We build circuit breakers and presses, and our service teams go by the number of operations. We need a small mechanical stroke counter: a lever that our machine lifts and lets go, and figures that a person can read.

1. Volume is 100,000 a year. Cost delivered to us is at most 4 US dollars, with the screws.
2. Each lift and release adds one, from 00000 to 99999, then over to 00000. There is no power supply and no reset, and opening it must leave visible damage.
3. The figures are at least 3.5 mm tall and read from the front.
4. It mounts on a flat bracket with two tapped M4 holes, 24.5 mm apart, one above the other. Either or both may be used. The bracket ends 15 mm to the right of the holes.
5. Room on the bracket is 40 mm wide, 45 mm high with the lever's travel, and 30 mm deep in front of the mounting face. Past the bracket's right edge there are a further 10 mm behind that face.
6. Our link runs past that edge. It meets the lever about 20 mm from its pivot and lifts it through 46° to 49°, depending on the machine.
7. Machines hold the link at different heights. A fitter must be able to reset the lever's rest angle with ordinary hand tools, in steps of 20° or finer.
8. The link can spare 4 N at 20 mm. The lever must come back by itself.
9. People will push the lever with a finger. At the end of its travel it must stand 25 N at 20 mm.
10. It must keep up with 400 strokes a minute and last 4 million counts without maintenance.
11. It works in dusty indoor cabinets at −20 to +55 °C. The machine's vibration must not change the reading.

## Design

Two loads matter. In service the link sees only my return spring and some friction. In misuse a finger puts 25 N × 20 mm = 500 N mm on the lever, and that has to reach the bracket without going through the counting parts. So the stops belong on the lever's own shaft, ahead of the figures.

**Fitting five wheels and four carries behind a small window**

Ten figures share a rim. With 3.5 mm figures and 1 mm between them, a 14.3 mm wheel would do. I take 17.8 mm, which gives each figure 5.6 mm of rim, because I want the space inside.

The usual carry is a row of pinions beside the wheels. Placed behind them, it still fits the 30 mm depth if it is sunk into the flange; above or below, it covers the mounting screws. But it needs 0.6 mm of teeth on one rim and 1.2 mm of lug and lock on the next. Four carries then widen my 34.3 mm to 41.5 mm, past the 40 mm limit, or leave the figures little over 1 mm of a 2.95 mm rim. So the pinions go inside the wheels. Between a 3.6 mm hub and a rim of 16.2 mm inside diameter there is room for a pinion of 3.05 mm tip radius. In a 14.3 mm wheel that radius falls to about 2.2 mm and the teeth to 0.5 mm wide.

Each pinion has eight teeth and meshes with 20 inner teeth of the higher wheel. A quarter turn moves that wheel 90 × 8/20 = 36°. Four of the teeth are longer and meet a lug on the lower wheel once a turn. Four lobes on the pinion's end slide in a groove of the lower wheel and lock the higher wheel between carries, which is my answer to vibration.

The pinions need something fixed to stand on. A 0.15 mm phosphor bronze plate lies between each pair of hubs, and its cranked tail passes through the 0.25 mm gap between the rims into a groove in the housing. The axle is a stainless shoulder rivet. The wheels are acetal and the pinions nylon, a pair that runs dry. All are injection moulded, with every feature opening along the axis. The four higher wheels are identical, so one tool makes 400,000 a year. That is a choice for the cost limit.

**One shaft for the lever and the wheels**

A separate lever shaft would need its own bearings and boss. Instead the lever's shaft runs through the counter and is also the wheels' axle: 2.9 mm at the lever and 1.95 mm in the 2 mm bores. The price is that it rocks inside the units wheel at each stroke. Cold grease there would drag the wheel back, so the wheels, spindle and pinions stay dry. A bowed strip spring presses on the stack with about 0.07 N and brakes the wheels.

**Counting without overrun**

A pawl that pushes the full 36° in one stroke leaves the wheel free to run on, and at 400 a minute it needs a strong detent to stop it. I use a rocker with two noses around a ten-point star on the units wheel. The lift drives about half a step through the lower nose and the return drives the rest through the upper one. Each nose ends in a gap of the star and stops the wheel there.

A crank on the shaft carries a pin at 6.8 mm radius. The rocker pivots 6.5 mm from the axis on the opposite side. A 50° stroke swings it atan(2.87/12.66) = 12.8° each way.

If a stroke is cut short, a nose can land on a star point. The rocker is therefore an open nylon ring, whose long arm bends and lets the crank reach its stops. I estimate 3 to 7 N at the pin for that.

The crank is zinc, die-cast round a knurl on the shaft, which also keeps the shaft in. Its three arms stop on three posts in the housing, with 500/(3 × 6.5) = 26 N on each if they share the push.

The return spring sits round the crank's hub: 0.55 mm wire, 7.2 mm mean diameter, 3.8 turns. It gives about 7 N mm at rest and 17 N mm at the stop. Bending stress there is 32 × 17/(π × 0.55³) = 1,040 MPa. Sideways pressure from the legs adds to it, and I estimate 1,230 MPa in all. A stronger spring that also lasts does not fit in this barrel.

**A lever that can be reset**

A plain clamp on a 2.9 mm shaft would need 500/(0.2 × 2.9) = 860 N, held for years by a plastic that relaxes. So the shaft has a 24-tooth serration, which gives 15° steps, with matching teeth in a slotted lever hub. An M3 screw and a nylon-insert nut keep the teeth engaged. The lever is PA6 with 30% glass. Its arm lies at the outer end of the hub, so it passes 2.5 mm clear of the bracket's edge.

The shaft is 304 stainless, cold-headed, with serration and knurl rolled on and the spindle ground. I expect turning to cost about three times as much, so the cost limit decides that too.

**Closing it up**

Housing, flange and end wall are one polycarbonate moulding, pulled along the barrel with 0.5° draft. Slides form the window opening and the back of the flange. Window and end cap are the same resin and are welded in. Snap fits would be cheaper but would open without a trace. The cap lands on a step in the mouth, so the wheel stack keeps 0.275 mm of end play whatever the weld does.

Assembly goes in from the open left end. The window is welded first. The shaft with its crank and spring goes through the end wall and is turned 43° on the way to load the spring, then the rocker drops on its stud. Wheels and carriers are stacked at zero on a loading pin and tried in the open, then slid onto the shaft, which is held at half stroke. Drag spring and cap follow, the cap is welded, and the lever goes on. Only the rocker, the spring hub and the shaft's bearing in the end wall get grease.

**Against the brief**

*Cost (1)* is not costed; prices for pieces, tools, assembly, screws and freight must be added up against the 4 dollars before release. One tool for four wheels, the headed shaft and the one-piece housing serve it.

*Counting (2)* is to be tested on first samples. The welds meet the demand for visible damage. The counter has no power supply and no reset.

*Figures (3)*: met with white hot-foil figures 4.2 mm tall, which are not drawn. The opening is 5.8 mm high, so a wheel can be 5° out before a figure touches the edge.

*Mounting (4)*: met, with a catch. The barrel leaves about 1.75 mm beside each screw's centre line. A 3 mm blade gets in, but a size 2 cross driver does not. Tightening stays below about 0.35 N m, or the polycarbonate creeps.

*Room (5)*: met. It is 34.3 mm wide and 26.1 mm deep. A lever set straight up makes it 38.1 mm high. The lever reaches 8 mm behind the mounting face.

*Stroke (6)*: the stop is drawn 50° from rest. The 1° beyond a 49° link is only 0.11 mm at the posts, so a tolerance sum must show that the link never hits it. That 46° always counts is to be tested. I expect counting to begin near 33°, and a stroke that ends just there can leave the lever hanging until the next full one. A finger can do that, so need 8 stays open until the rocker's arm is made soft enough to yield to the return spring.

*Setting (7)*: met, 15° steps with a screwdriver and a 5.5 mm spanner. But the lever must slide 7.8 mm to leave the serration, and the 40 mm room leaves only 5.7 mm, so the counter comes off its bracket first.

*Force (8)*: 17/20 = 0.85 N from the spring, about 1 N with friction, so a normal stroke meets it. With a nose on a star point I estimate up to 3.3 N, to be tested. The return is light, 7/20 = 0.35 N at rest, so the lever comes back but will not push a heavy link.

*The 25 N push (9)*: the lever's seat sees 500/(1.38 × 8 × 0.15 × 5.8) = 52 MPa on its teeth. The shaft sees 16 × 500/(π × 2.5³) = 163 MPa of shear at the serration's root, and about 300 MPa in all with 25 × 7 N mm of bending. The seat should hold, as moist PA6-GF30 stands about 100 MPa at room temperature; at +55 °C it is to be tested. Annealed 304 yields near 210 MPa, so the shaft relies on steel hardened by heading and rolling. Its drawing must call for a yield point of at least 350 MPa, and it is to be tested. The crank's arms narrow to 2.3 × 0.8 mm and see 26 × 2.1/(0.8 × 2.3²/6) = 77 MPa if they share the push, but 230 MPa, about zinc's yield point, if one takes it all. Either the tolerances must ensure sharing, or the arms must get thicker. Pushed down at rest, the lever sinks 4° and then meets the same posts. The fixing needs two screws: the push acts 19.5 mm to their side and twists the flange with 490 N mm, while one screw at 0.35 N m grips with roughly 300 N mm and would let it turn. So I supply two M4 × 6 with every counter, and both holes must be used. The twist then puts only 490/24.5 = 20 N sideways on each screw, and the push itself adds 25/2 = 12.5 N along the lever's travel, 24 N together. Each screw grips with about 350/(0.2 × 4) × 0.2 = 87 N when new, so the fixing holds while 24/87 = 28% of the tension is left. What creep leaves at +55 °C is to be tested. The second screw adds its price and the time to drive it.

*Speed and life (10)* are to be tested. The spring's margin is modest, and a spring coiled too far open uses up part of it, so a fatigue sum must fix its wire grade and free angle. The rocker's arm is strained about 4% when a nose lands on a point, which is enough for a mishap but not for every stroke.

*Environment (11)* is to be tested. There are no gaskets. The shaft's two bearings and a short break in the window's weld leave slits of about 0.05 mm or less, which hold back dust but not water.

design.py (build123d, millimetres) builds the pieces and their assembly, and ends with product, the parts list, where each made piece names the folder of its shop programs. Its other words: bodies: what moves as one, the first standing still; joins: how the copies of a body hold; joints: a tree, each at 0 in the pose drawn; holds_by: the pair that keeps a setting, or hand, or load; flexible: thin and springy; stops: copies that meet at the end of a range; loops: pins that close a linkage; couples: gears, screws, belts and cables; followers: pushed along until they touch; springs: their two ends; order: each copy with the way it comes from, and how far; show: about six seconds of the product at work; stands: false if it is held, hung or bolted down; mounted: what a wall, door or bench holds; set: formed after fitting; comes_out: pulls right out; along: threaded on before the wire is fixed; hosted: borne by the machine named in part_of; pushed: stays until it is moved on; part_of: the larger machine; in_place: wound, tied or threaded where it sits; yearly: how many are made in a year; spec: the ratings, loads, sizes and flows of such a product; turn: leaves its place by turning.

FILE: design.py
"""Five-digit stroke counter. Pieces are built along Z, the counter's axis, with +X to the back and +Y up."""
from math import acos, asin, atan2, cos, degrees, hypot, radians, sin, sqrt, tan

from build123d import *


DRAFT = 0.5
PLAY, FINE_PLAY = 0.1, 0.05  # across the bearings of the drive and of the register, off the shaft; the drive is greased, the register runs dry
GAP = 0.1  # on each side of a piece that moves
EDGE_R, ROOT_R = 0.2, 0.3  # outside edges, inside corners
DIMPLE_D = 1  # sinks a gate's scar below a running face
SCAR_H = 0.5  # room for the scar of a pin gate
ON_BASE, HANGING = (Align.CENTER, Align.CENTER, Align.MIN), (Align.CENTER, Align.CENTER, Align.MAX)

# Housing; its outline is given at the open left end
BARREL_L, BARREL_R = 24, 10.6
FRONT, FRONT_H = 12.6, 10
WALL, END_WALL, FRONT_WALL = 1.3, 1.2, 2.3
FLOOR = BARREL_L - END_WALL
WINDOW_L, WINDOW_H, WINDOW_Z, LEDGE = 17.3, 7.2, 10.1, 0.7
RELIEF_W = 1.4  # a pocket in the ledge takes the scar of the window's gate
POST_R, RECESS_D = 6.5, 2.6  # three recesses round the shaft
POST_D, STOP_AT = 4.6, 60  # a post stands behind each recess
BOSS_D, BOSS_H, BEARING_D = 5, 0.4, 3  # the shaft's outer bearing
PIVOT_D, PAD_R = 2, 8.1  # the rocker's pivot, and where the thrust pads for the units wheel begin
WINDOW_T, CAP_T, CAP_BOSS_H = 1.2, 1, 0.8
SEAT_R, SEAT_H, SEAT_SLOT_L, SEAT_SLOT_W = 4.3, 0.3, 8.4, 1.5  # a seat in the end wall for the return spring's last turn and its leg
MOUTH_WALL = 1  # the wall steps down to this at the mouth, and the cap lands on the step

# Flange, moulded in one with the barrel
FLANGE_L, FLANGE_H, FLANGE_T, FLANGE_X = 22, 33.2, 2.5, 11
FLANGE_Z = (BARREL_L - FLANGE_L) / 2
MOUNT_D, MOUNT_PITCH = 4.5, 24.5  # two clearance holes for M4 to ISO 273
MOUNT_FLARE_D = 5.5  # they widen to the back, so that a screw tilts in and out past the barrel
NECK_H = 8  # joins barrel and flange, and is cored from behind

# Wheels; their hot-foil numerals are left off
WHEELS, WHEEL_PITCH, WHEEL_W, WHEEL_R = 5, 3.2, 2.95, 8.9
WHEEL_Z = [WINDOW_Z + ((WHEELS - 1) / 2 - i) * WHEEL_PITCH - WHEEL_W / 2 for i in range(WHEELS)]  # left faces, units first
PAD_Z = WHEEL_Z[0] + WHEEL_W
STEP = 36  # degrees from numeral to numeral
BORE_D, THRUST_D, WHEEL_HUB_D, RIM_R = 2, 2.8, 3.6, 8.1  # the hubs rub only on narrow ends, which keeps four carries at once light
CARRY_W, LOCK_W, WEB_T = 0.6, 0.6, 0.8  # from the left face: carry lug, locking groove, web

# Carry: eight-tooth pinions inside twenty-tooth rings. It takes 30 of a step's 36 degrees, so the lock is shut at 9 and at 0
RING_TEETH, PINION_TEETH = 20, 8
PINION_X, PINION_R = (RIM_R + WHEEL_HUB_D / 2) / 2, (RIM_R - WHEEL_HUB_D / 2) / 2 - GAP  # a pinion fills the room between hub and rim
RING_TIP_R, RING_TIP_W, FLANK = 7.1, 0.75, 32.5
PINION_ROOT_R, TOOTH_W = 1.9, 0.7
LOBE_R, LOBE_ROOT_R, LOBE_W = 2.3, 1.4, 0.7  # four lobes on the pinion's end, which can't turn in the lower wheel's locking groove
LOCK_R, LOCK_INNER_R, NOTCH_W, LUG_W = 6.85, 3.4, 1, 2.7
AXLE_D, RIVET_D, RIVET_HEAD_D, RIVET_HEAD_H = 1.5, 1, 1.8, 0.1
WELL_R, WELL_D, WELL_FLOOR_D = 1.35, 0.9, 0.7  # a well at the root of a long tooth keeps the gate's scar off the carrier

# Pinion carrier: a plate between two hubs, whose cranked tail passes between the rims into a groove of the housing
CARRIER_T, CARRIER_R, CARRIER_X = 0.15, 6, -0.6
TAIL_W, TAIL_FROM, TAIL_BEND, TAIL_BEND_R = 2, 5.7, 60, 0.5
GROOVE_R, TAIL_GAP = 9.85, 0.2  # a tail bears on the groove's sides, and stays clear of its floor
TAIL_TO = GROOVE_R - TAIL_GAP
CARRIER_Z = CARRY_W + LOCK_W + WEB_T + RIVET_HEAD_H + FINE_PLAY  # from the left face of the wheel that it lies in
TAIL_RISE = (WHEEL_W + WHEEL_PITCH - CARRIER_T) / 2 - CARRIER_Z
TAIL_SLOPE_L = (TAIL_RISE - (2 * TAIL_BEND_R + CARRIER_T) * (1 - cos(radians(TAIL_BEND)))) / sin(radians(TAIL_BEND))
GROOVE_L = WHEEL_Z[0] + ROOT_R
HUB_END = CARRIER_Z + CARRIER_T - WHEEL_PITCH  # each hub reaches left to the next carrier
PINION_W = CARRY_W + LOCK_W - HUB_END - 2 * FINE_PLAY
PINION_Z = [z + HUB_END + FINE_PLAY for z in WHEEL_Z[:-1]]

# Drive: a crank swings a two-nosed rocker about a ten-point star
STROKE, REST_SLACK = 50, 4  # at rest the crank stands off its stops, so that the spring presses the upper nose home
STAR_TIP_R, STAR_ROOT_R, STAR_FLANK, STAR_FILLET = 4, 2.1, 26, 0.15  # saw teeth before rounding, and the degrees that a driving flank spans
NOSE_AT, NOSE_RELIEF = (102, 226), 1  # where the upper and the lower nose seat, and the degrees by which their flanks clear the teeth
ROCKER_T, ROCKER_RIM, ROCKER_BORE, ROCKER_L, ROCKER_HUB_D = 1.2, 1.6, 7.7, 14, 4.8
FORK_W, FORK_DEPTH, FORK_R, LOWER_ARM_L = 4.4, 2.8, 0.6, 6
ROCKER_Z = PAD_Z + GAP
POST_Z = ROCKER_Z + ROCKER_T + GAP
POST_H = FLOOR - POST_Z
CRANK_R, CRANK_PIN_D, CRANK_PIN_L = 6.8, 1.5, 1.3
CRANK_D, CRANK_T, CRANK_HUB_D, CRANK_FILLET, CRANK_Z = 17, 0.8, 6.2, 0.4, 19.5
CRANK_RELIEF_H = 0.3  # clears the scar of the gate on the star's end
POST_PLAY = 0.2  # between the crank and a post's round end
SWING = degrees(atan2(CRANK_R * sin(radians(STROKE / 2)), POST_R + CRANK_R * cos(radians(STROKE / 2))))  # the rocker's, each way

# Drive shaft: it runs in both end walls, and its thin part is the wheels' axle
SHAFT_D, SPINDLE_D = BEARING_D - PLAY, BORE_D - FINE_PLAY
SHAFT_END, SHAFT_CONE_L, SHAFT_CHAMFER = 32.3, 1, 0.2
SERRATIONS, SERRATION_H = 24, 0.2  # rolled on under the lever

# Return spring: a torsion spring with two radial legs, 7 N mm at rest and 17 N mm at full stroke; the crank's hub guides it closely
WIRE_D, COIL_R, COIL_PITCH, KNEE_R, LEG_L = 0.55, 3.6, 0.58, 1.2, 3
KNEE = degrees(asin(KNEE_R / (COIL_R + KNEE_R)))  # the share of a turn that the bend into a leg takes
LEG_ROOT = sqrt((COIL_R + KNEE_R) ** 2 - KNEE_R ** 2)
FIXED_LEG = STOP_AT - degrees(asin((POST_D + WIRE_D) / 2 / POST_R))
MOVING_LEG = -STROKE / 2 + degrees(asin((CRANK_PIN_D + WIRE_D) / 2 / CRANK_R))
COIL_ANGLE = 4 * 360 + MOVING_LEG - FIXED_LEG - 2 * KNEE
COIL_L = COIL_PITCH * COIL_ANGLE / 360
COIL_Z = (CRANK_Z + CRANK_T + FLOOR + SEAT_H - COIL_L) / 2

# Drag spring: a bowed strip that closes the wheel stack with 0.07 N, and so brakes every wheel
DRAG_T, DRAG_W, DRAG_FLAT, DRAG_WING, DRAG_BEND_R = 0.05, 4, 3.6, 6.5, 1
DRAG_HOLE_D, DRAG_CORNER_R = 2.1, 0.5
DRAG_Z = WHEEL_Z[-1] + HUB_END
END_PLAY = DRAG_Z - DRAG_T - CAP_T
DRAG_BEND = degrees(asin(END_PLAY / DRAG_WING))

# Lever
LEVER_Z, LEVER_REST = BARREL_L + BOSS_H + GAP, 4
HUB_W, HUB_T, HUB_L, HUB_X = 9, 5.8, 15.5, 2
SLOT_L, SLOT_H = 12, 2.3
ARM_W, ARM_T, REACH = 4, 3, 21.5
CROSS_HOLE_D = 2
GATE_PAD, GATE_PAD_H = (0.45, 0.85), 0.05  # half axes and height of the oval where the melt enters
CLAMP_X, CLAMP_HOLE_D = 4.7, 3.4  # clearance for M3 to ISO 273

# The middles of the window, on the drafted front, and of the flange's front face
WINDOW_FACE = Pos(-FRONT, 0, 0) * Rot(0, DRAFT, 0) * Pos(0, 0, WINDOW_Z) * Rot(0, -90, 0)
FLANGE_FACE = Pos(FLANGE_X, 0, BARREL_L / 2) * Rot(0, -90, 0)


def polar(radius, angle, z=0):
    return Vector(radius * cos(radians(angle)), radius * sin(radians(angle)), z)


WHEEL_GATE, PINION_GATE = polar(RIM_R, 180 / RING_TEETH, WHEEL_W), polar(WELL_R, 0, SCAR_H)
WINDOW_GATE = Vector((WINDOW_L - LEDGE) / 2 - GAP, 0, -WINDOW_T)


def barrel_outline(inset=0):
    """A circle with two tangents that run to the flat front; inside, the front keeps a thicker wall for the window."""
    tangent = 180 - degrees(atan2(FRONT_H / 2, FRONT) + acos(BARREL_R / hypot(FRONT, FRONT_H / 2)))
    with BuildSketch() as outline:
        with BuildLine():
            back = CenterArc((0, 0), BARREL_R, -tangent, 2 * tangent)
            Polyline(back @ 1, (-FRONT, FRONT_H / 2), (-FRONT, -FRONT_H / 2), back @ 0)
        make_face()
        if inset:
            offset(amount=-inset, kind=Kind.INTERSECTION)
            split(bisect_by=Plane.YZ.offset(inset + FRONT_WALL - WALL - FRONT))
    return outline.sketch


def make_housing():
    with BuildPart() as housing:
        # barrel
        extrude(barrel_outline(), BARREL_L, taper=DRAFT)
        creases = housing.faces().sort_by(Axis.X)[0].edges().sort_by(SortBy.LENGTH)[-2:]
        fillet(housing.edges().group_by(Axis.Z)[-1] + creases, EDGE_R)
        # flange and neck; the flange's back has no draft
        with BuildSketch(Plane.XY.offset(FLANGE_Z)):
            with Locations((FLANGE_X + FLANGE_T / 2, 0)):
                SlotOverall(FLANGE_H, FLANGE_T + FLANGE_L * tan(radians(DRAFT)), rotation=90)
                Rectangle(FLANGE_X / 2, NECK_H, align=(Align.MAX, Align.CENTER))
        extrude(amount=FLANGE_L, taper=DRAFT)
        split(bisect_by=Plane.YZ.offset(FLANGE_X + FLANGE_T), keep=Keep.BOTTOM)
        with Locations((FLANGE_X - FLANGE_T / 2, 0)):  # the neck runs on to the mouth
            Box(FLANGE_T, NECK_H, FLANGE_Z, align=ON_BASE)
        with BuildSketch(Plane(FLANGE_FACE).offset(-FLANGE_T)):
            RectangleRounded(FLANGE_L - FLANGE_T, NECK_H - FLANGE_T, WALL)
        extrude(amount=FLANGE_T, taper=2 * DRAFT, mode=Mode.SUBTRACT)
        with Locations(FLANGE_FACE):
            with GridLocations(0, MOUNT_PITCH, 1, 2):
                Hole(MOUNT_D / 2, FLANGE_T)
                Cone(MOUNT_FLARE_D / 2, MOUNT_D / 2, FLANGE_T, align=HANGING, mode=Mode.SUBTRACT)
        # its room, the cap's seat and the groove for the carriers' tails
        extrude(barrel_outline(WALL), FLOOR, taper=DRAFT, mode=Mode.SUBTRACT)
        fillet(housing.edges(Select.LAST).group_by(Axis.Z)[-1], ROOT_R)
        extrude(barrel_outline(MOUTH_WALL), CAP_T, taper=DRAFT, mode=Mode.SUBTRACT)
        with BuildSketch(Plane.XY.offset(GROOVE_L)):
            Rectangle(GROOVE_R, TAIL_W + FINE_PLAY, align=(Align.MIN, Align.CENTER))
        extrude(amount=-GROOVE_L, taper=-DRAFT, mode=Mode.SUBTRACT)
        # the return spring's seat
        with BuildSketch(Plane.XY.offset(FLOOR)):
            Circle(SEAT_R)
            RectangleRounded(SEAT_SLOT_L, SEAT_SLOT_W, ROOT_R, rotation=FIXED_LEG, align=(Align.MIN, Align.CENTER))
            Circle(CRANK_HUB_D / 2, mode=Mode.SUBTRACT)
        extrude(amount=SEAT_H, mode=Mode.SUBTRACT)
        # three posts whose flat sides stop the crank: two join the wall, the front one carries the stud
        with BuildSketch(Plane.XY.offset(FLOOR + SEAT_H)):
            with PolarLocations(POST_R, 3, STOP_AT):
                Circle(POST_D / 2)
                Rectangle(BARREL_R - WALL - POST_R, POST_D, align=(Align.MIN, Align.CENTER))
            split(bisect_by=Plane.YZ.offset(-POST_R - POST_D / 2))
        posts = extrude(amount=POST_H + SEAT_H, taper=DRAFT, mode=Mode.PRIVATE)
        mirror(posts, about=Plane.XY.offset(FLOOR + SEAT_H))
        # the stud and two pads; the units wheel bears on their ends
        with BuildSketch(Plane.XY.offset(POST_Z)):
            with Locations((-POST_R, 0)):
                Circle((PIVOT_D - PLAY) / 2)
            with PolarLocations(PAD_R, 2, -STOP_AT, 4 * STOP_AT):
                Rectangle(BARREL_R - WALL - PAD_R, WALL, align=(Align.MIN, Align.CENTER))
        extrude(amount=PAD_Z - POST_Z)
        # recesses and shaft bearing
        with Locations((0, 0, BARREL_L)):
            with PolarLocations(POST_R, 3, STOP_AT):
                Cone(RECESS_D / 2 - POST_H * sin(radians(2 * DRAFT)), RECESS_D / 2, POST_H, align=HANGING, mode=Mode.SUBTRACT)
            Cylinder(BOSS_D / 2, 2 * BOSS_H)
            Hole(BEARING_D / 2, END_WALL)
        # window seat and opening
        with Locations(WINDOW_FACE):
            Box(WINDOW_L, WINDOW_H, 2 * WINDOW_T, mode=Mode.SUBTRACT)
            Box(WINDOW_L - 2 * LEDGE, WINDOW_H - 2 * LEDGE, 3 * FRONT_WALL, mode=Mode.SUBTRACT)
            Box(WINDOW_L / 2, RELIEF_W, WINDOW_T + SCAR_H, align=(Align.MIN, Align.CENTER, Align.MAX), mode=Mode.SUBTRACT)
    return housing.part


def make_window():
    with BuildPart() as window:
        with BuildSketch(Plane.XY.offset(-WINDOW_T)):
            Rectangle(WINDOW_L - PLAY, WINDOW_H - PLAY)
        extrude(amount=WINDOW_T, taper=DRAFT)
    return window.part


def make_end_cap():
    """It lands on the step in the barrel's mouth, and is the shaft's second bearing."""
    with BuildPart() as cap:
        extrude(barrel_outline(MOUTH_WALL + PLAY / 2), CAP_T, taper=DRAFT)
        Box(GROOVE_R + FINE_PLAY, TAIL_W + 2 * GAP, CAP_T, align=(Align.MIN, Align.CENTER, Align.MIN))  # shuts the groove
        Cylinder(BORE_D / 2 + CAP_T, CAP_BOSS_H, align=HANGING)
        Hole(BORE_D / 2)
        chamfer(cap.edges(Select.LAST).sort_by(Axis.Z)[-1], GAP)
    return cap.part


def wheel_drum():
    """What all five wheels share: rim, web and hub, and on the left the carry lug and the locking groove, which a notch and a flat widen for the carry."""
    with BuildPart() as drum:
        Cylinder(WHEEL_R, WHEEL_W, align=ON_BASE)
        with BuildSketch() as room:
            Circle(RIM_R)
            with Locations((-RING_TIP_R, 0)):
                Rectangle(WHEEL_R - RING_TIP_R, LUG_W, align=(Align.MAX, Align.CENTER), mode=Mode.SUBTRACT)
            fillet(room.vertices().sort_by(Axis.X)[:4], EDGE_R)
        extrude(amount=CARRY_W, mode=Mode.SUBTRACT)
        with BuildSketch():
            Circle(LOCK_R)
            RectangleRounded(PINION_X + LOBE_R + 2 * GAP, NOTCH_W, EDGE_R, align=(Align.MAX, Align.CENTER))
            with BuildSketch(mode=Mode.SUBTRACT):
                Circle(LOCK_INNER_R)
                split(bisect_by=Plane.YZ.offset(LOBE_R + GAP - PINION_X))
        extrude(amount=CARRY_W + LOCK_W, mode=Mode.SUBTRACT)
        with Locations((0, 0, HUB_END)):
            Cylinder(WHEEL_HUB_D / 2, CARRIER_Z - HUB_END, align=ON_BASE)
        chamfer(drum.edges().sort_by(Axis.Z)[0], (WHEEL_HUB_D - THRUST_D) / 2)
    return drum.part


def make_number_wheel():
    with BuildPart() as wheel:
        add(wheel_drum())
        with BuildSketch(Plane.XY.offset(CARRY_W + LOCK_W + WEB_T)):  # the ring of teeth
            Circle(RIM_R)
            depth = RIM_R - RING_TIP_R
            with PolarLocations(RING_TIP_R + depth / 2, RING_TEETH, 180 / RING_TEETH):
                Trapezoid(RING_TIP_W + 2 * depth * tan(radians(FLANK)), depth, 90 - FLANK, rotation=90, mode=Mode.SUBTRACT)
        extrude(amount=WHEEL_W, mode=Mode.SUBTRACT)
        Cylinder(THRUST_D / 2, CARRIER_Z, align=ON_BASE)
        Hole(BORE_D / 2)
        with Locations(WHEEL_GATE):
            Hole(DIMPLE_D / 2, SCAR_H)
    return wheel.part


def make_units_wheel():
    with BuildPart() as wheel:
        add(wheel_drum())
        with BuildSketch(Plane.XY.offset(WHEEL_W)) as star:
            roots = range(NOSE_AT[0], NOSE_AT[0] + 360, STEP)
            Polygon(*[p for a in roots for p in (polar(STAR_TIP_R, a + STEP / 2 - STAR_FLANK), polar(STAR_ROOT_R, a + STEP / 2))], align=None)
            fillet(star.vertices(), STAR_FILLET)
        extrude(amount=ROCKER_T)
        Hole(BORE_D / 2)
    return wheel.part


def make_pinion():
    """Eight teeth for the higher wheel, every other one long enough for the carry lug, and between those the four lobes."""
    long = PINION_W - LOCK_W - FINE_PLAY
    levels = [(long - CARRY_W, PINION_ROOT_R, PINION_R, TOOTH_W, 45), (long, PINION_ROOT_R, PINION_R, TOOTH_W, 0), (PINION_W, LOBE_ROOT_R, LOBE_R, LOBE_W, 45)]
    with BuildPart() as pinion:
        for length, root, tip, width, angle in levels:
            with BuildSketch():
                Circle(root)
                with PolarLocations(0, 2, angle, 180):
                    SlotOverall(2 * tip, width)
            extrude(amount=length)
        Hole(AXLE_D / 2)
        with Locations(PINION_GATE):
            Cone(WELL_D / 2, WELL_FLOOR_D / 2, SCAR_H, align=HANGING, mode=Mode.SUBTRACT)
    return pinion.part


def make_pinion_carrier():
    with BuildPart() as carrier:
        with BuildSketch(Plane.XZ):
            with BuildLine():
                flat = Line((0, CARRIER_T / 2), (TAIL_FROM, CARRIER_T / 2))
                up = JernArc(flat @ 1, flat % 1, TAIL_BEND_R + CARRIER_T / 2, TAIL_BEND)
                slope = PolarLine(up @ 1, TAIL_SLOPE_L, TAIL_BEND)
                level = JernArc(slope @ 1, slope % 1, TAIL_BEND_R + CARRIER_T / 2, -TAIL_BEND)
                Line(level @ 1, (TAIL_TO, TAIL_RISE + CARRIER_T / 2))
            trace(line_width=CARRIER_T)
        extrude(amount=TAIL_W / 2, both=True)
        with Locations((CARRIER_X, 0)):
            Cylinder(CARRIER_R, CARRIER_T, align=ON_BASE)
        Hole(BORE_D / 2)
        with Locations((-PINION_X, 0)):
            Hole(RIVET_D / 2)
    return carrier.part


def make_pinion_axle():
    """A shoulder rivet, drawn with its tail set over the carrier. Z = 0 is the shoulder."""
    with BuildPart() as axle:
        Cylinder((AXLE_D - FINE_PLAY) / 2, PINION_W, align=ON_BASE)
        chamfer(axle.edges().sort_by(Axis.Z)[-1], GAP)
        Cylinder(RIVET_D / 2, CARRIER_T, align=HANGING)
        with Locations((0, 0, -CARRIER_T)):
            Cylinder(RIVET_HEAD_D / 2, RIVET_HEAD_H, align=HANGING)
    return axle.part


def make_rocker():
    """An open ring round the star with two noses inside and a fork for the crank; drawn about its pivot, in mid swing.

    The long upper arm is the coupling spring: if a nose lands on a star point, it gives with 3 to 7 N at the pin and lets the crank reach its stops.
    """
    point = polar(STAR_ROOT_R + FINE_PLAY, 0)
    flank, back = (polar(STAR_TIP_R, a) - polar(STAR_ROOT_R, 0) for a in (NOSE_RELIEF - STAR_FLANK, STEP - STAR_FLANK - NOSE_RELIEF))
    with BuildSketch() as nose:  # it fills a gap in the star
        Polygon(point, point + 2 * flank, point + 2 * back, align=None)
        fillet(nose.vertices(), STAR_FILLET)
    seats = [Rot(0, 0, way * SWING) * Pos(POST_R, 0) * Rot(0, 0, a) for way, a in zip((1, -1), NOSE_AT)]
    with BuildSketch() as room:  # what the star sweeps, seen from the rocker
        with Locations((POST_R * cos(radians(SWING / 2)), 0)):
            SlotCenterToCenter(2 * POST_R * sin(radians(SWING)), ROCKER_BORE, rotation=90)
    with BuildSketch() as opening:
        add(room.sketch)
        with Locations(*seats):
            add(nose.sketch, mode=Mode.SUBTRACT)
        with Locations((LOWER_ARM_L, -FORK_W / 2)):
            Rectangle(ROCKER_L, ROCKER_L, align=(Align.MIN, Align.MAX))
    with BuildPart() as rocker:
        with BuildSketch():
            add(room.sketch)
            offset(amount=ROCKER_RIM)
            Circle(ROCKER_HUB_D / 2)
            with Locations((ROCKER_L, 0)):
                RectangleRounded(POST_R, FORK_W, FORK_R, align=(Align.MAX, Align.CENTER))
                SlotOverall(2 * FORK_DEPTH, CRANK_PIN_D + PLAY, mode=Mode.SUBTRACT)
            for way in (1, -1):  # blends hub and fork into the arm
                offset(amount=way * FORK_R)
            add(opening.sketch, mode=Mode.SUBTRACT)
        extrude(amount=ROCKER_T)
        Hole(PIVOT_D / 2)
    return rocker.part

def make_crank():
    """Three arms that stop on the posts. One carries the pin, which drives the rocker on one side and takes the spring on the other."""
    with BuildSketch() as notch:  # what a post sweeps, seen from the crank
        inner, full, rest = POST_R - POST_PLAY, -STROKE / 2, STROKE / 2 + REST_SLACK
        Polygon(polar(inner, full), polar(CRANK_D, full), polar(CRANK_D, rest), polar(inner, rest), align=None)
        offset(amount=POST_D / 2)
    with BuildPart() as crank:
        with BuildSketch() as arms:
            Circle(CRANK_D / 2)
            with PolarLocations(0, 3, STOP_AT):
                add(notch.sketch, mode=Mode.SUBTRACT)
            fillet(arms.vertices().sort_by_distance((0, 0, 0))[-6:], CRANK_FILLET)
        extrude(amount=CRANK_T)
        with BuildSketch(Plane.XY.offset(CRANK_T)):
            Circle(CRANK_HUB_D / 2)
        extrude(amount=FLOOR - CRANK_Z - CRANK_T, taper=4 * DRAFT)
        fillet(crank.edges(Select.LAST).sort_by(Axis.Z)[0], EDGE_R)
        Cone(STAR_ROOT_R + GAP, STAR_ROOT_R, CRANK_RELIEF_H, align=ON_BASE, mode=Mode.SUBTRACT)
        with Locations((CRANK_R, 0, CRANK_T / 2)):
            Cylinder(CRANK_PIN_D / 2, CRANK_T + 2 * CRANK_PIN_L)
        add(Pos(0, 0, -CRANK_Z) * make_drive_shaft(), mode=Mode.SUBTRACT)
    return crank.part


def serration():
    with BuildSketch() as teeth:
        Polygon(*[polar(SHAFT_D / 2 - k % 2 * SERRATION_H, 90 + k * 180 / SERRATIONS) for k in range(2 * SERRATIONS)], align=None)
    return teeth.sketch


def make_drive_shaft():
    """The crank's seat has a knurl, drawn plain. The lever stops where the serration ends, clear of the housing."""
    with BuildPart() as shaft:
        thin, thick, c = SPINDLE_D / 2, SHAFT_D / 2, SHAFT_CHAMFER
        with BuildSketch(Plane.XZ):
            Polygon((0, -CAP_BOSS_H), (thin - c, -CAP_BOSS_H), (thin, c - CAP_BOSS_H), (thin, CRANK_Z), (thick, CRANK_Z + SHAFT_CONE_L),
                    (thick, SHAFT_END - c), (thick - c, SHAFT_END), (0, SHAFT_END), align=None)
        revolve(axis=Axis.Z)
        with BuildSketch(Plane.XY.offset(LEVER_Z)):
            Circle(SHAFT_D)
            add(serration(), mode=Mode.SUBTRACT)
        extrude(amount=HUB_W, mode=Mode.SUBTRACT)
    return shaft.part


def make_return_spring():
    """The first leg bears on the crank's pin, the last on the upper post; the stroke winds it tighter."""
    with BuildPart() as spring:
        with BuildLine() as path:
            first = Line(polar(LEG_ROOT + LEG_L, KNEE), polar(LEG_ROOT, KNEE))
            coil = Helix(COIL_PITCH, COIL_L, COIL_R, lefthand=True)
            last = Line(polar(LEG_ROOT, -COIL_ANGLE - KNEE, COIL_L), polar(LEG_ROOT + LEG_L, -COIL_ANGLE - KNEE, COIL_L))
            for a, b in ((first, coil), (coil, last)):
                Spline(a @ 1, b @ 0, tangents=(a % 1, b % 0))
        with BuildSketch(Plane(first @ 0, z_dir=first % 0)):
            Circle(WIRE_D / 2)
        sweep(path=path.wire())
    return spring.part


def make_drag_spring():
    """The flat middle bears on the last wheel's hub; the tips of the wings stand on the end cap."""
    with BuildPart() as spring:
        with BuildSketch(Plane.XZ):
            with BuildLine():
                flat = Line((0, DRAG_T / 2), (DRAG_FLAT / 2, DRAG_T / 2))
                bend = JernArc(flat @ 1, flat % 1, DRAG_BEND_R + DRAG_T / 2, DRAG_BEND)
                PolarLine(bend @ 1, DRAG_WING, DRAG_BEND)
            trace(line_width=DRAG_T)
        extrude(amount=DRAG_W / 2, both=True)
        fillet(spring.faces().sort_by(Axis.X)[-1].edges().sort_by(SortBy.LENGTH)[:2], DRAG_CORNER_R)
        mirror(about=Plane.YZ)
        Hole(DRAG_HOLE_D / 2)
    return spring.part


def lever_slot():
    """The clamping slot, widened to a round seat with the shaft's serration moulded in."""
    with BuildPart() as slot:
        with BuildSketch(Plane.XY.offset(HUB_W)):
            with Locations((HUB_X, 0)):
                SlotOverall(SLOT_L, SLOT_H)
        extrude(amount=-HUB_W, taper=DRAFT)
        with BuildSketch():
            add(serration())
            Circle(SHAFT_D / 2 - SERRATION_H + FINE_PLAY)
        extrude(amount=HUB_W)
        with Locations((0, 0, HUB_W)):
            Cylinder(BEARING_D / 2, LEVER_Z + HUB_W - SHAFT_END, align=HANGING)
    return slot.part


def make_lever():
    with BuildPart() as lever:
        with BuildSketch():
            with Locations((HUB_X, 0)):
                SlotOverall(HUB_L, HUB_T)
        extrude(amount=HUB_W)
        fillet(lever.edges().filter_by(Plane.XY), EDGE_R)
        with BuildPart() as arm:
            with Locations((0, 0, HUB_W)):
                Box(REACH, ARM_T, ARM_W, align=(Align.MIN, Align.CENTER, Align.MAX))
            fillet(arm.edges(), EDGE_R)
        with BuildSketch(Plane.YZ.offset(HUB_X - HUB_L / 2 - GATE_PAD_H)):
            with Locations((0, HUB_W / 2)):
                Ellipse(*GATE_PAD)
        extrude(amount=HUB_T / 2)
        add(lever_slot(), mode=Mode.SUBTRACT)
        with BuildSketch(Plane.XZ):
            with Locations((0, HUB_W / 2)):
                Circle(CROSS_HOLE_D / 2)
            with Locations((CLAMP_X, HUB_W / 2)):
                Circle(CLAMP_HOLE_D / 2)
        extrude(amount=HUB_T, both=True, mode=Mode.SUBTRACT)
    return lever.part


def pan_screw(d, length, head_d, head_h):
    """Pan head screw to ISO 7045, with cross and slot."""
    with BuildPart() as screw:
        with BuildSketch(Plane.XZ):
            with BuildLine():
                side = Polyline((0, head_h), (0, -length), (0.38 * d, -length), (d / 2, 0.12 * d - length), (d / 2, 0), (head_d / 2, 0), (head_d / 2, 0.45 * head_h))
                dome = RadiusArc(side @ 1, (0.3 * head_d, head_h), -0.3 * head_d)
                Line(dome @ 1, side @ 0)
            make_face()
        revolve(axis=Axis.Z)
        with Locations((0, 0, head_h)):
            Box(0.3 * d, head_d, 0.8 * head_h, mode=Mode.SUBTRACT)
            Cone(0.1 * d, 0.7 * d, 1.6 * head_h, mode=Mode.SUBTRACT)
            with PolarLocations(0, 2, 45, 180):
                Box(1.1 * d, 0.06 * d, 0.2 * head_h, mode=Mode.SUBTRACT)
        with BuildSketch(Plane.XZ):
            Polygon((-0.6 * d, head_h), (-0.1 * d, 0.3 * head_h), (0.1 * d, 0.3 * head_h), (0.6 * d, head_h), align=None)
        extrude(amount=0.15 * d, both=True, mode=Mode.SUBTRACT)
    return screw.part


def make_mounting_screw():
    return pan_screw(4, 6, 8, 3.1)  # short enough to leave the host's thread before its head meets the barrel


def make_clamp_screw():
    return pan_screw(3, 10, 5.6, 2.4)


def make_lock_nut():
    """M3 nylon-insert nut to ISO 10511."""
    with BuildPart() as nut:
        with BuildSketch(Plane.XZ) as section:
            Polygon((1.5, 0), (2.7, 0), (3.2, 0.35), (3.2, 2.05), (2.65, 2.4), (2.65, 4), (1.9, 4), (1.9, 3.7), (1.5, 3.7), align=None)
            fillet(section.vertices().group_by(Axis.Y)[-1].sort_by(Axis.X)[-1], 0.6)
        revolve(axis=Axis.Z)
        with BuildSketch():
            RegularPolygon(5.5 / 2, 6, major_radius=False)
        extrude(amount=4, mode=Mode.INTERSECT)
    return nut.part


# Places in the product: the axis runs along x, and the flange stands on the floor
AXIS = Pos(0, 0, FLANGE_H / 2) * Plane.YZ.location
LEVER = AXIS * Pos(0, 0, LEVER_Z) * Rot(0, 0, LEVER_REST)
CLAMP = LEVER * Pos(CLAMP_X, 0, HUB_W / 2) * Rot(-90, 0, 0)


def reading(digit):
    """Turns a wheel to a numeral; its notch meets the pinion between 9 and 0."""
    return Rot(0, 0, STEP * (9.5 - digit))


def spot(radius, angle, z):
    return list((AXIS * Pos(polar(radius, angle, z))).position)


if __name__ == "__main__":
    number_wheel, carrier, axle, pinion = make_number_wheel(), make_pinion_carrier(), make_pinion_axle(), make_pinion()
    assembly = Compound(children=[
        AXIS * make_housing(),  # Housing-1
        AXIS * WINDOW_FACE * make_window(),  # Window-1
        AXIS * make_end_cap(),  # End cap-1
        AXIS * Pos(0, 0, WHEEL_Z[0]) * reading(1) * make_units_wheel(),  # Units wheel-1
        *[AXIS * Pos(0, 0, z) * reading(0) * number_wheel for z in WHEEL_Z[1:]],  # Number wheel
        *[AXIS * Pos(0, 0, z + CARRIER_Z) * carrier for z in WHEEL_Z[1:]],  # Pinion carrier
        *[AXIS * Pos(-PINION_X, 0, z - FINE_PLAY) * axle for z in PINION_Z],  # Pinion axle
        *[AXIS * Pos(-PINION_X, 0, z) * pinion for z in PINION_Z],  # Pinion
        AXIS * Pos(0, 0, DRAG_Z) * Rot(180, 0, 90) * make_drag_spring(),  # Drag spring-1
        AXIS * Pos(-POST_R, 0, ROCKER_Z) * Rot(0, 0, -SWING) * make_rocker(),  # Rocker-1
        AXIS * Rot(0, 0, LEVER_REST) * make_drive_shaft(),  # Drive shaft-1
        AXIS * Pos(0, 0, CRANK_Z) * Rot(0, 0, -STROKE / 2) * make_crank(),  # Crank-1
        AXIS * Pos(0, 0, COIL_Z) * Rot(0, 0, MOVING_LEG - KNEE) * make_return_spring(),  # Return spring-1
        LEVER * make_lever(),  # Lever-1
        CLAMP * Pos(0, 0, -HUB_T / 2) * Rot(180, 0, 0) * make_clamp_screw(),  # Clamp screw-1
        CLAMP * Pos(0, 0, HUB_T / 2) * Rot(0, 0, 30) * make_lock_nut(),  # Lock nut-1
        *[AXIS * FLANGE_FACE * Pos(0, way * MOUNT_PITCH / 2) * Rot(0, DRAFT, 0) * make_mounting_screw() for way in (1, -1)],  # Mounting screw
    ])

RIGHT, LEFT = [1, 0, 0], [-1, 0, 0]
CLAMP_UP = Plane(CLAMP).z_dir
PLACES = ["units", "tens", "hundreds", "thousands", "ten thousands"]
WHEEL_COPIES = ["Units wheel-1"] + [f"Number wheel-{i}" for i in range(1, WHEELS)]
CARRIES = range(1, WHEELS)

product = {
    "name": "Five-digit stroke counter",
    "yearly": 100000,
    "part_of": "circuit breaker",
    "stands": False,
    "mounted": ["Housing-1", "Mounting screw-1", "Mounting screw-2"],
    "pieces": {
        "Housing": {"folder": "housing", "material": "PC", "finish": "black plastic"},
        "Window": {"folder": "window", "material": "PC", "finish": "clear"},
        "End cap": {"folder": "end_cap", "material": "PC", "finish": "black plastic"},
        "Units wheel": {"folder": "units_wheel", "material": "acetal (POM)", "finish": "black plastic"},
        "Number wheel": {"folder": "number_wheel", "material": "acetal (POM)", "finish": "black plastic"},
        "Pinion": {"folder": "pinion", "material": "PA6", "finish": "black plastic"},
        "Rocker": {"folder": "rocker", "material": "PA6", "finish": "white plastic"},
        "Crank": {"folder": "crank", "material": "zinc", "finish": "zinc"},
        "Lever": {"folder": "lever", "material": "PA6-GF30", "finish": "#cfcfca plastic"},
        "Drive shaft": {"folder": "drive_shaft", "material": "stainless steel 304", "finish": "stainless steel"},
        "Return spring": {"folder": "return_spring", "material": "spring steel", "finish": "blackened steel", "flexible": True},
        "Drag spring": {"folder": "drag_spring", "material": "stainless spring steel 301", "finish": "stainless steel", "flexible": True},
        "Pinion carrier": {"folder": "pinion_carrier", "material": "phosphor bronze", "finish": "bronze"},
        "Pinion axle": {"folder": "pinion_axle", "material": "stainless steel 304", "finish": "stainless steel", "set": True},
        "Clamp screw": {"bought": "ISO7045 M3x10", "finish": "zinc steel"},
        "Lock nut": {"bought": "ISO10511 M3", "finish": "zinc steel"},
        "Mounting screw": {"bought": "ISO7045 M4x6", "finish": "zinc steel", "hosted": True},  # also slotted, and with a locking patch
    },
    "bodies": {
        "housing": ["Housing-1"],
        "shaft": ["Drive shaft-1", "Crank-1"],
        "lever": ["Lever-1", "Clamp screw-1", "Lock nut-1"],
        "rocker": ["Rocker-1"],
        **{place: [copy] for place, copy in zip(PLACES, WHEEL_COPIES)},
        **{f"pinion {i}": [f"Pinion-{i}"] for i in CARRIES},
    },
    "joins": [
        ["Window-1", "Housing-1", "weld"],  # ultrasonic; drawn with its energy director melted down
        ["End cap-1", "Housing-1", "weld"],  # ultrasonic; drawn with its shear bead melted down
        ["Crank-1", "Drive shaft-1", "overmould"],  # die-cast round the knurl
        *[[f"Pinion axle-{i}", f"Pinion carrier-{i}", "stake"] for i in CARRIES],
    ],
    "joints": [
        {"name": "lever", "type": "hinge", "on": "housing", "moves": "shaft", "at": spot(0, 0, FLOOR), "axis": RIGHT, "range": [0, STROKE]},
        # with its nut loose the lever pulls off, and goes on again at any tooth of the serration
        {"name": "setting", "type": "slide", "on": "shaft", "moves": "lever", "at": spot(0, 0, LEVER_Z + HUB_W / 2), "axis": RIGHT,
         "range": [0, SHAFT_END - LEVER_Z], "comes_out": True, "holds_by": ["Lever-1", "Drive shaft-1"]},
        {"name": "rocker", "type": "hinge", "on": "housing", "moves": "rocker", "at": spot(-POST_R, 0, ROCKER_Z), "axis": RIGHT, "range": [0, 2 * SWING]},
        # the shaft rocks inside the wheels, which the drag spring keeps still against the housing and the carriers
        *[{"name": place, "type": "hinge", "on": "housing", "moves": place, "at": spot(0, 0, z + WHEEL_W / 2), "axis": RIGHT} for place, z in zip(PLACES, WHEEL_Z)],
        *[{"name": f"pinion {i}", "type": "hinge", "on": "housing", "moves": f"pinion {i}", "at": spot(-PINION_X, 0, z + PINION_W / 2), "axis": RIGHT} for i, z in zip(CARRIES, PINION_Z)],
    ],
    "stops": [{"joint": "lever", "at": 0, "between": ["Rocker-1", "Units wheel-1"]}, {"joint": "lever", "at": STROKE, "between": ["Crank-1", "Housing-1"]}],
    "loops": [{"between": ["rocker", "shaft"], "type": "slot", "at": spot(CRANK_R, -STROKE / 2, ROCKER_Z + ROCKER_T / 2), "axis": RIGHT,
               "along": [0, cos(radians(SWING)), -sin(radians(SWING))]}],
    "followers": [
        {"joint": "units", "between": ["Units wheel-1", "Rocker-1"], "pushed": True},
        *[{"joint": f"pinion {i}", "between": [f"Pinion-{i}", WHEEL_COPIES[i - 1]], "pushed": True} for i in CARRIES],
    ],
    "couples": [{"follows": PLACES[i], "drive": f"pinion {i}", "ratio": PINION_TEETH / RING_TEETH, "between": [WHEEL_COPIES[i], f"Pinion-{i}"]} for i in CARRIES],
    "springs": [{"copy": "Return spring-1", "from": ["housing", spot(LEG_ROOT + LEG_L, FIXED_LEG, COIL_Z + COIL_L)],
                 "to": ["shaft", spot(LEG_ROOT + LEG_L, MOVING_LEG, COIL_Z)]}],
    "order": [
        {"put": ["Housing-1"]},
        {"put": ["Window-1"], "from": [0, -1, 0], "travel": 10},
        {"group": "drive", "steps": [
            {"put": ["Drive shaft-1"]},
            {"put": ["Crank-1"], "in_place": "poured"},
            {"put": ["Return spring-1"], "from": RIGHT, "travel": 15}]},
        # the drive is also turned as it goes in, which winds the spring against its post
        *[{"put": [copy], "from": LEFT, "travel": 35} for copy in ("@drive", "Rocker-1")],
        *[{"group": f"carrier {i}", "steps": [
            {"put": [f"Pinion carrier-{i}"]},
            {"put": [f"Pinion axle-{i}"], "from": RIGHT, "travel": 1},
            {"put": [f"Pinion-{i}"], "from": RIGHT, "travel": 5}]} for i in CARRIES],
        # the register is stacked at zero on a loading pin, in the open, and tried; then it slides from the pin onto the shaft
        {"group": "register", "steps": [
            {"put": [WHEEL_COPIES[-1]]},
            *[{"put": [copy], "from": RIGHT, "travel": 5} for i in reversed(CARRIES) for copy in (f"@carrier {i}", WHEEL_COPIES[i - 1])]]},
        *[{"put": [copy], "from": LEFT, "travel": 25} for copy in ("@register", "Drag spring-1", "End cap-1")],
        {"put": ["Lever-1"], "from": RIGHT, "travel": 15},
        {"put": ["Clamp screw-1"], "from": list(-CLAMP_UP), "travel": 20},
        {"put": ["Lock nut-1"], "from": list(CLAMP_UP), "travel": 15},
        {"put": ["Mounting screw-1"], "turn": {"at": [BARREL_L / 2, FLANGE_X + FLANGE_T, 49], "axis": LEFT, "angle": 19}, "from": [0, -1, 1], "travel": 15},  # tilted in over the barrel
        {"put": ["Mounting screw-2"], "turn": {"at": [BARREL_L / 2, FLANGE_X + FLANGE_T, FLANGE_H - 49], "axis": RIGHT, "angle": 19}, "from": [0, -1, -1], "travel": 15},  # and under it
    ],
    "show": [{"move": {"lever": at}, "seconds": time} for at, time in 8 * [(STROKE, 0.25), (0, 0.25)] + [(STROKE, 1), (14, 0.3), (0, 1.5)]],
    "spec": {
        "size": [34, None, 33], "grams": 17,
        "work": [{"drive": "lever", "by": "finger", "out": "units", "travel": STEP / 2}],  # the return stroke completes the step
        "loads": [{"joint": "lever", "newtons": 25}],  # a finger pushes it hard against the stop
    },
}
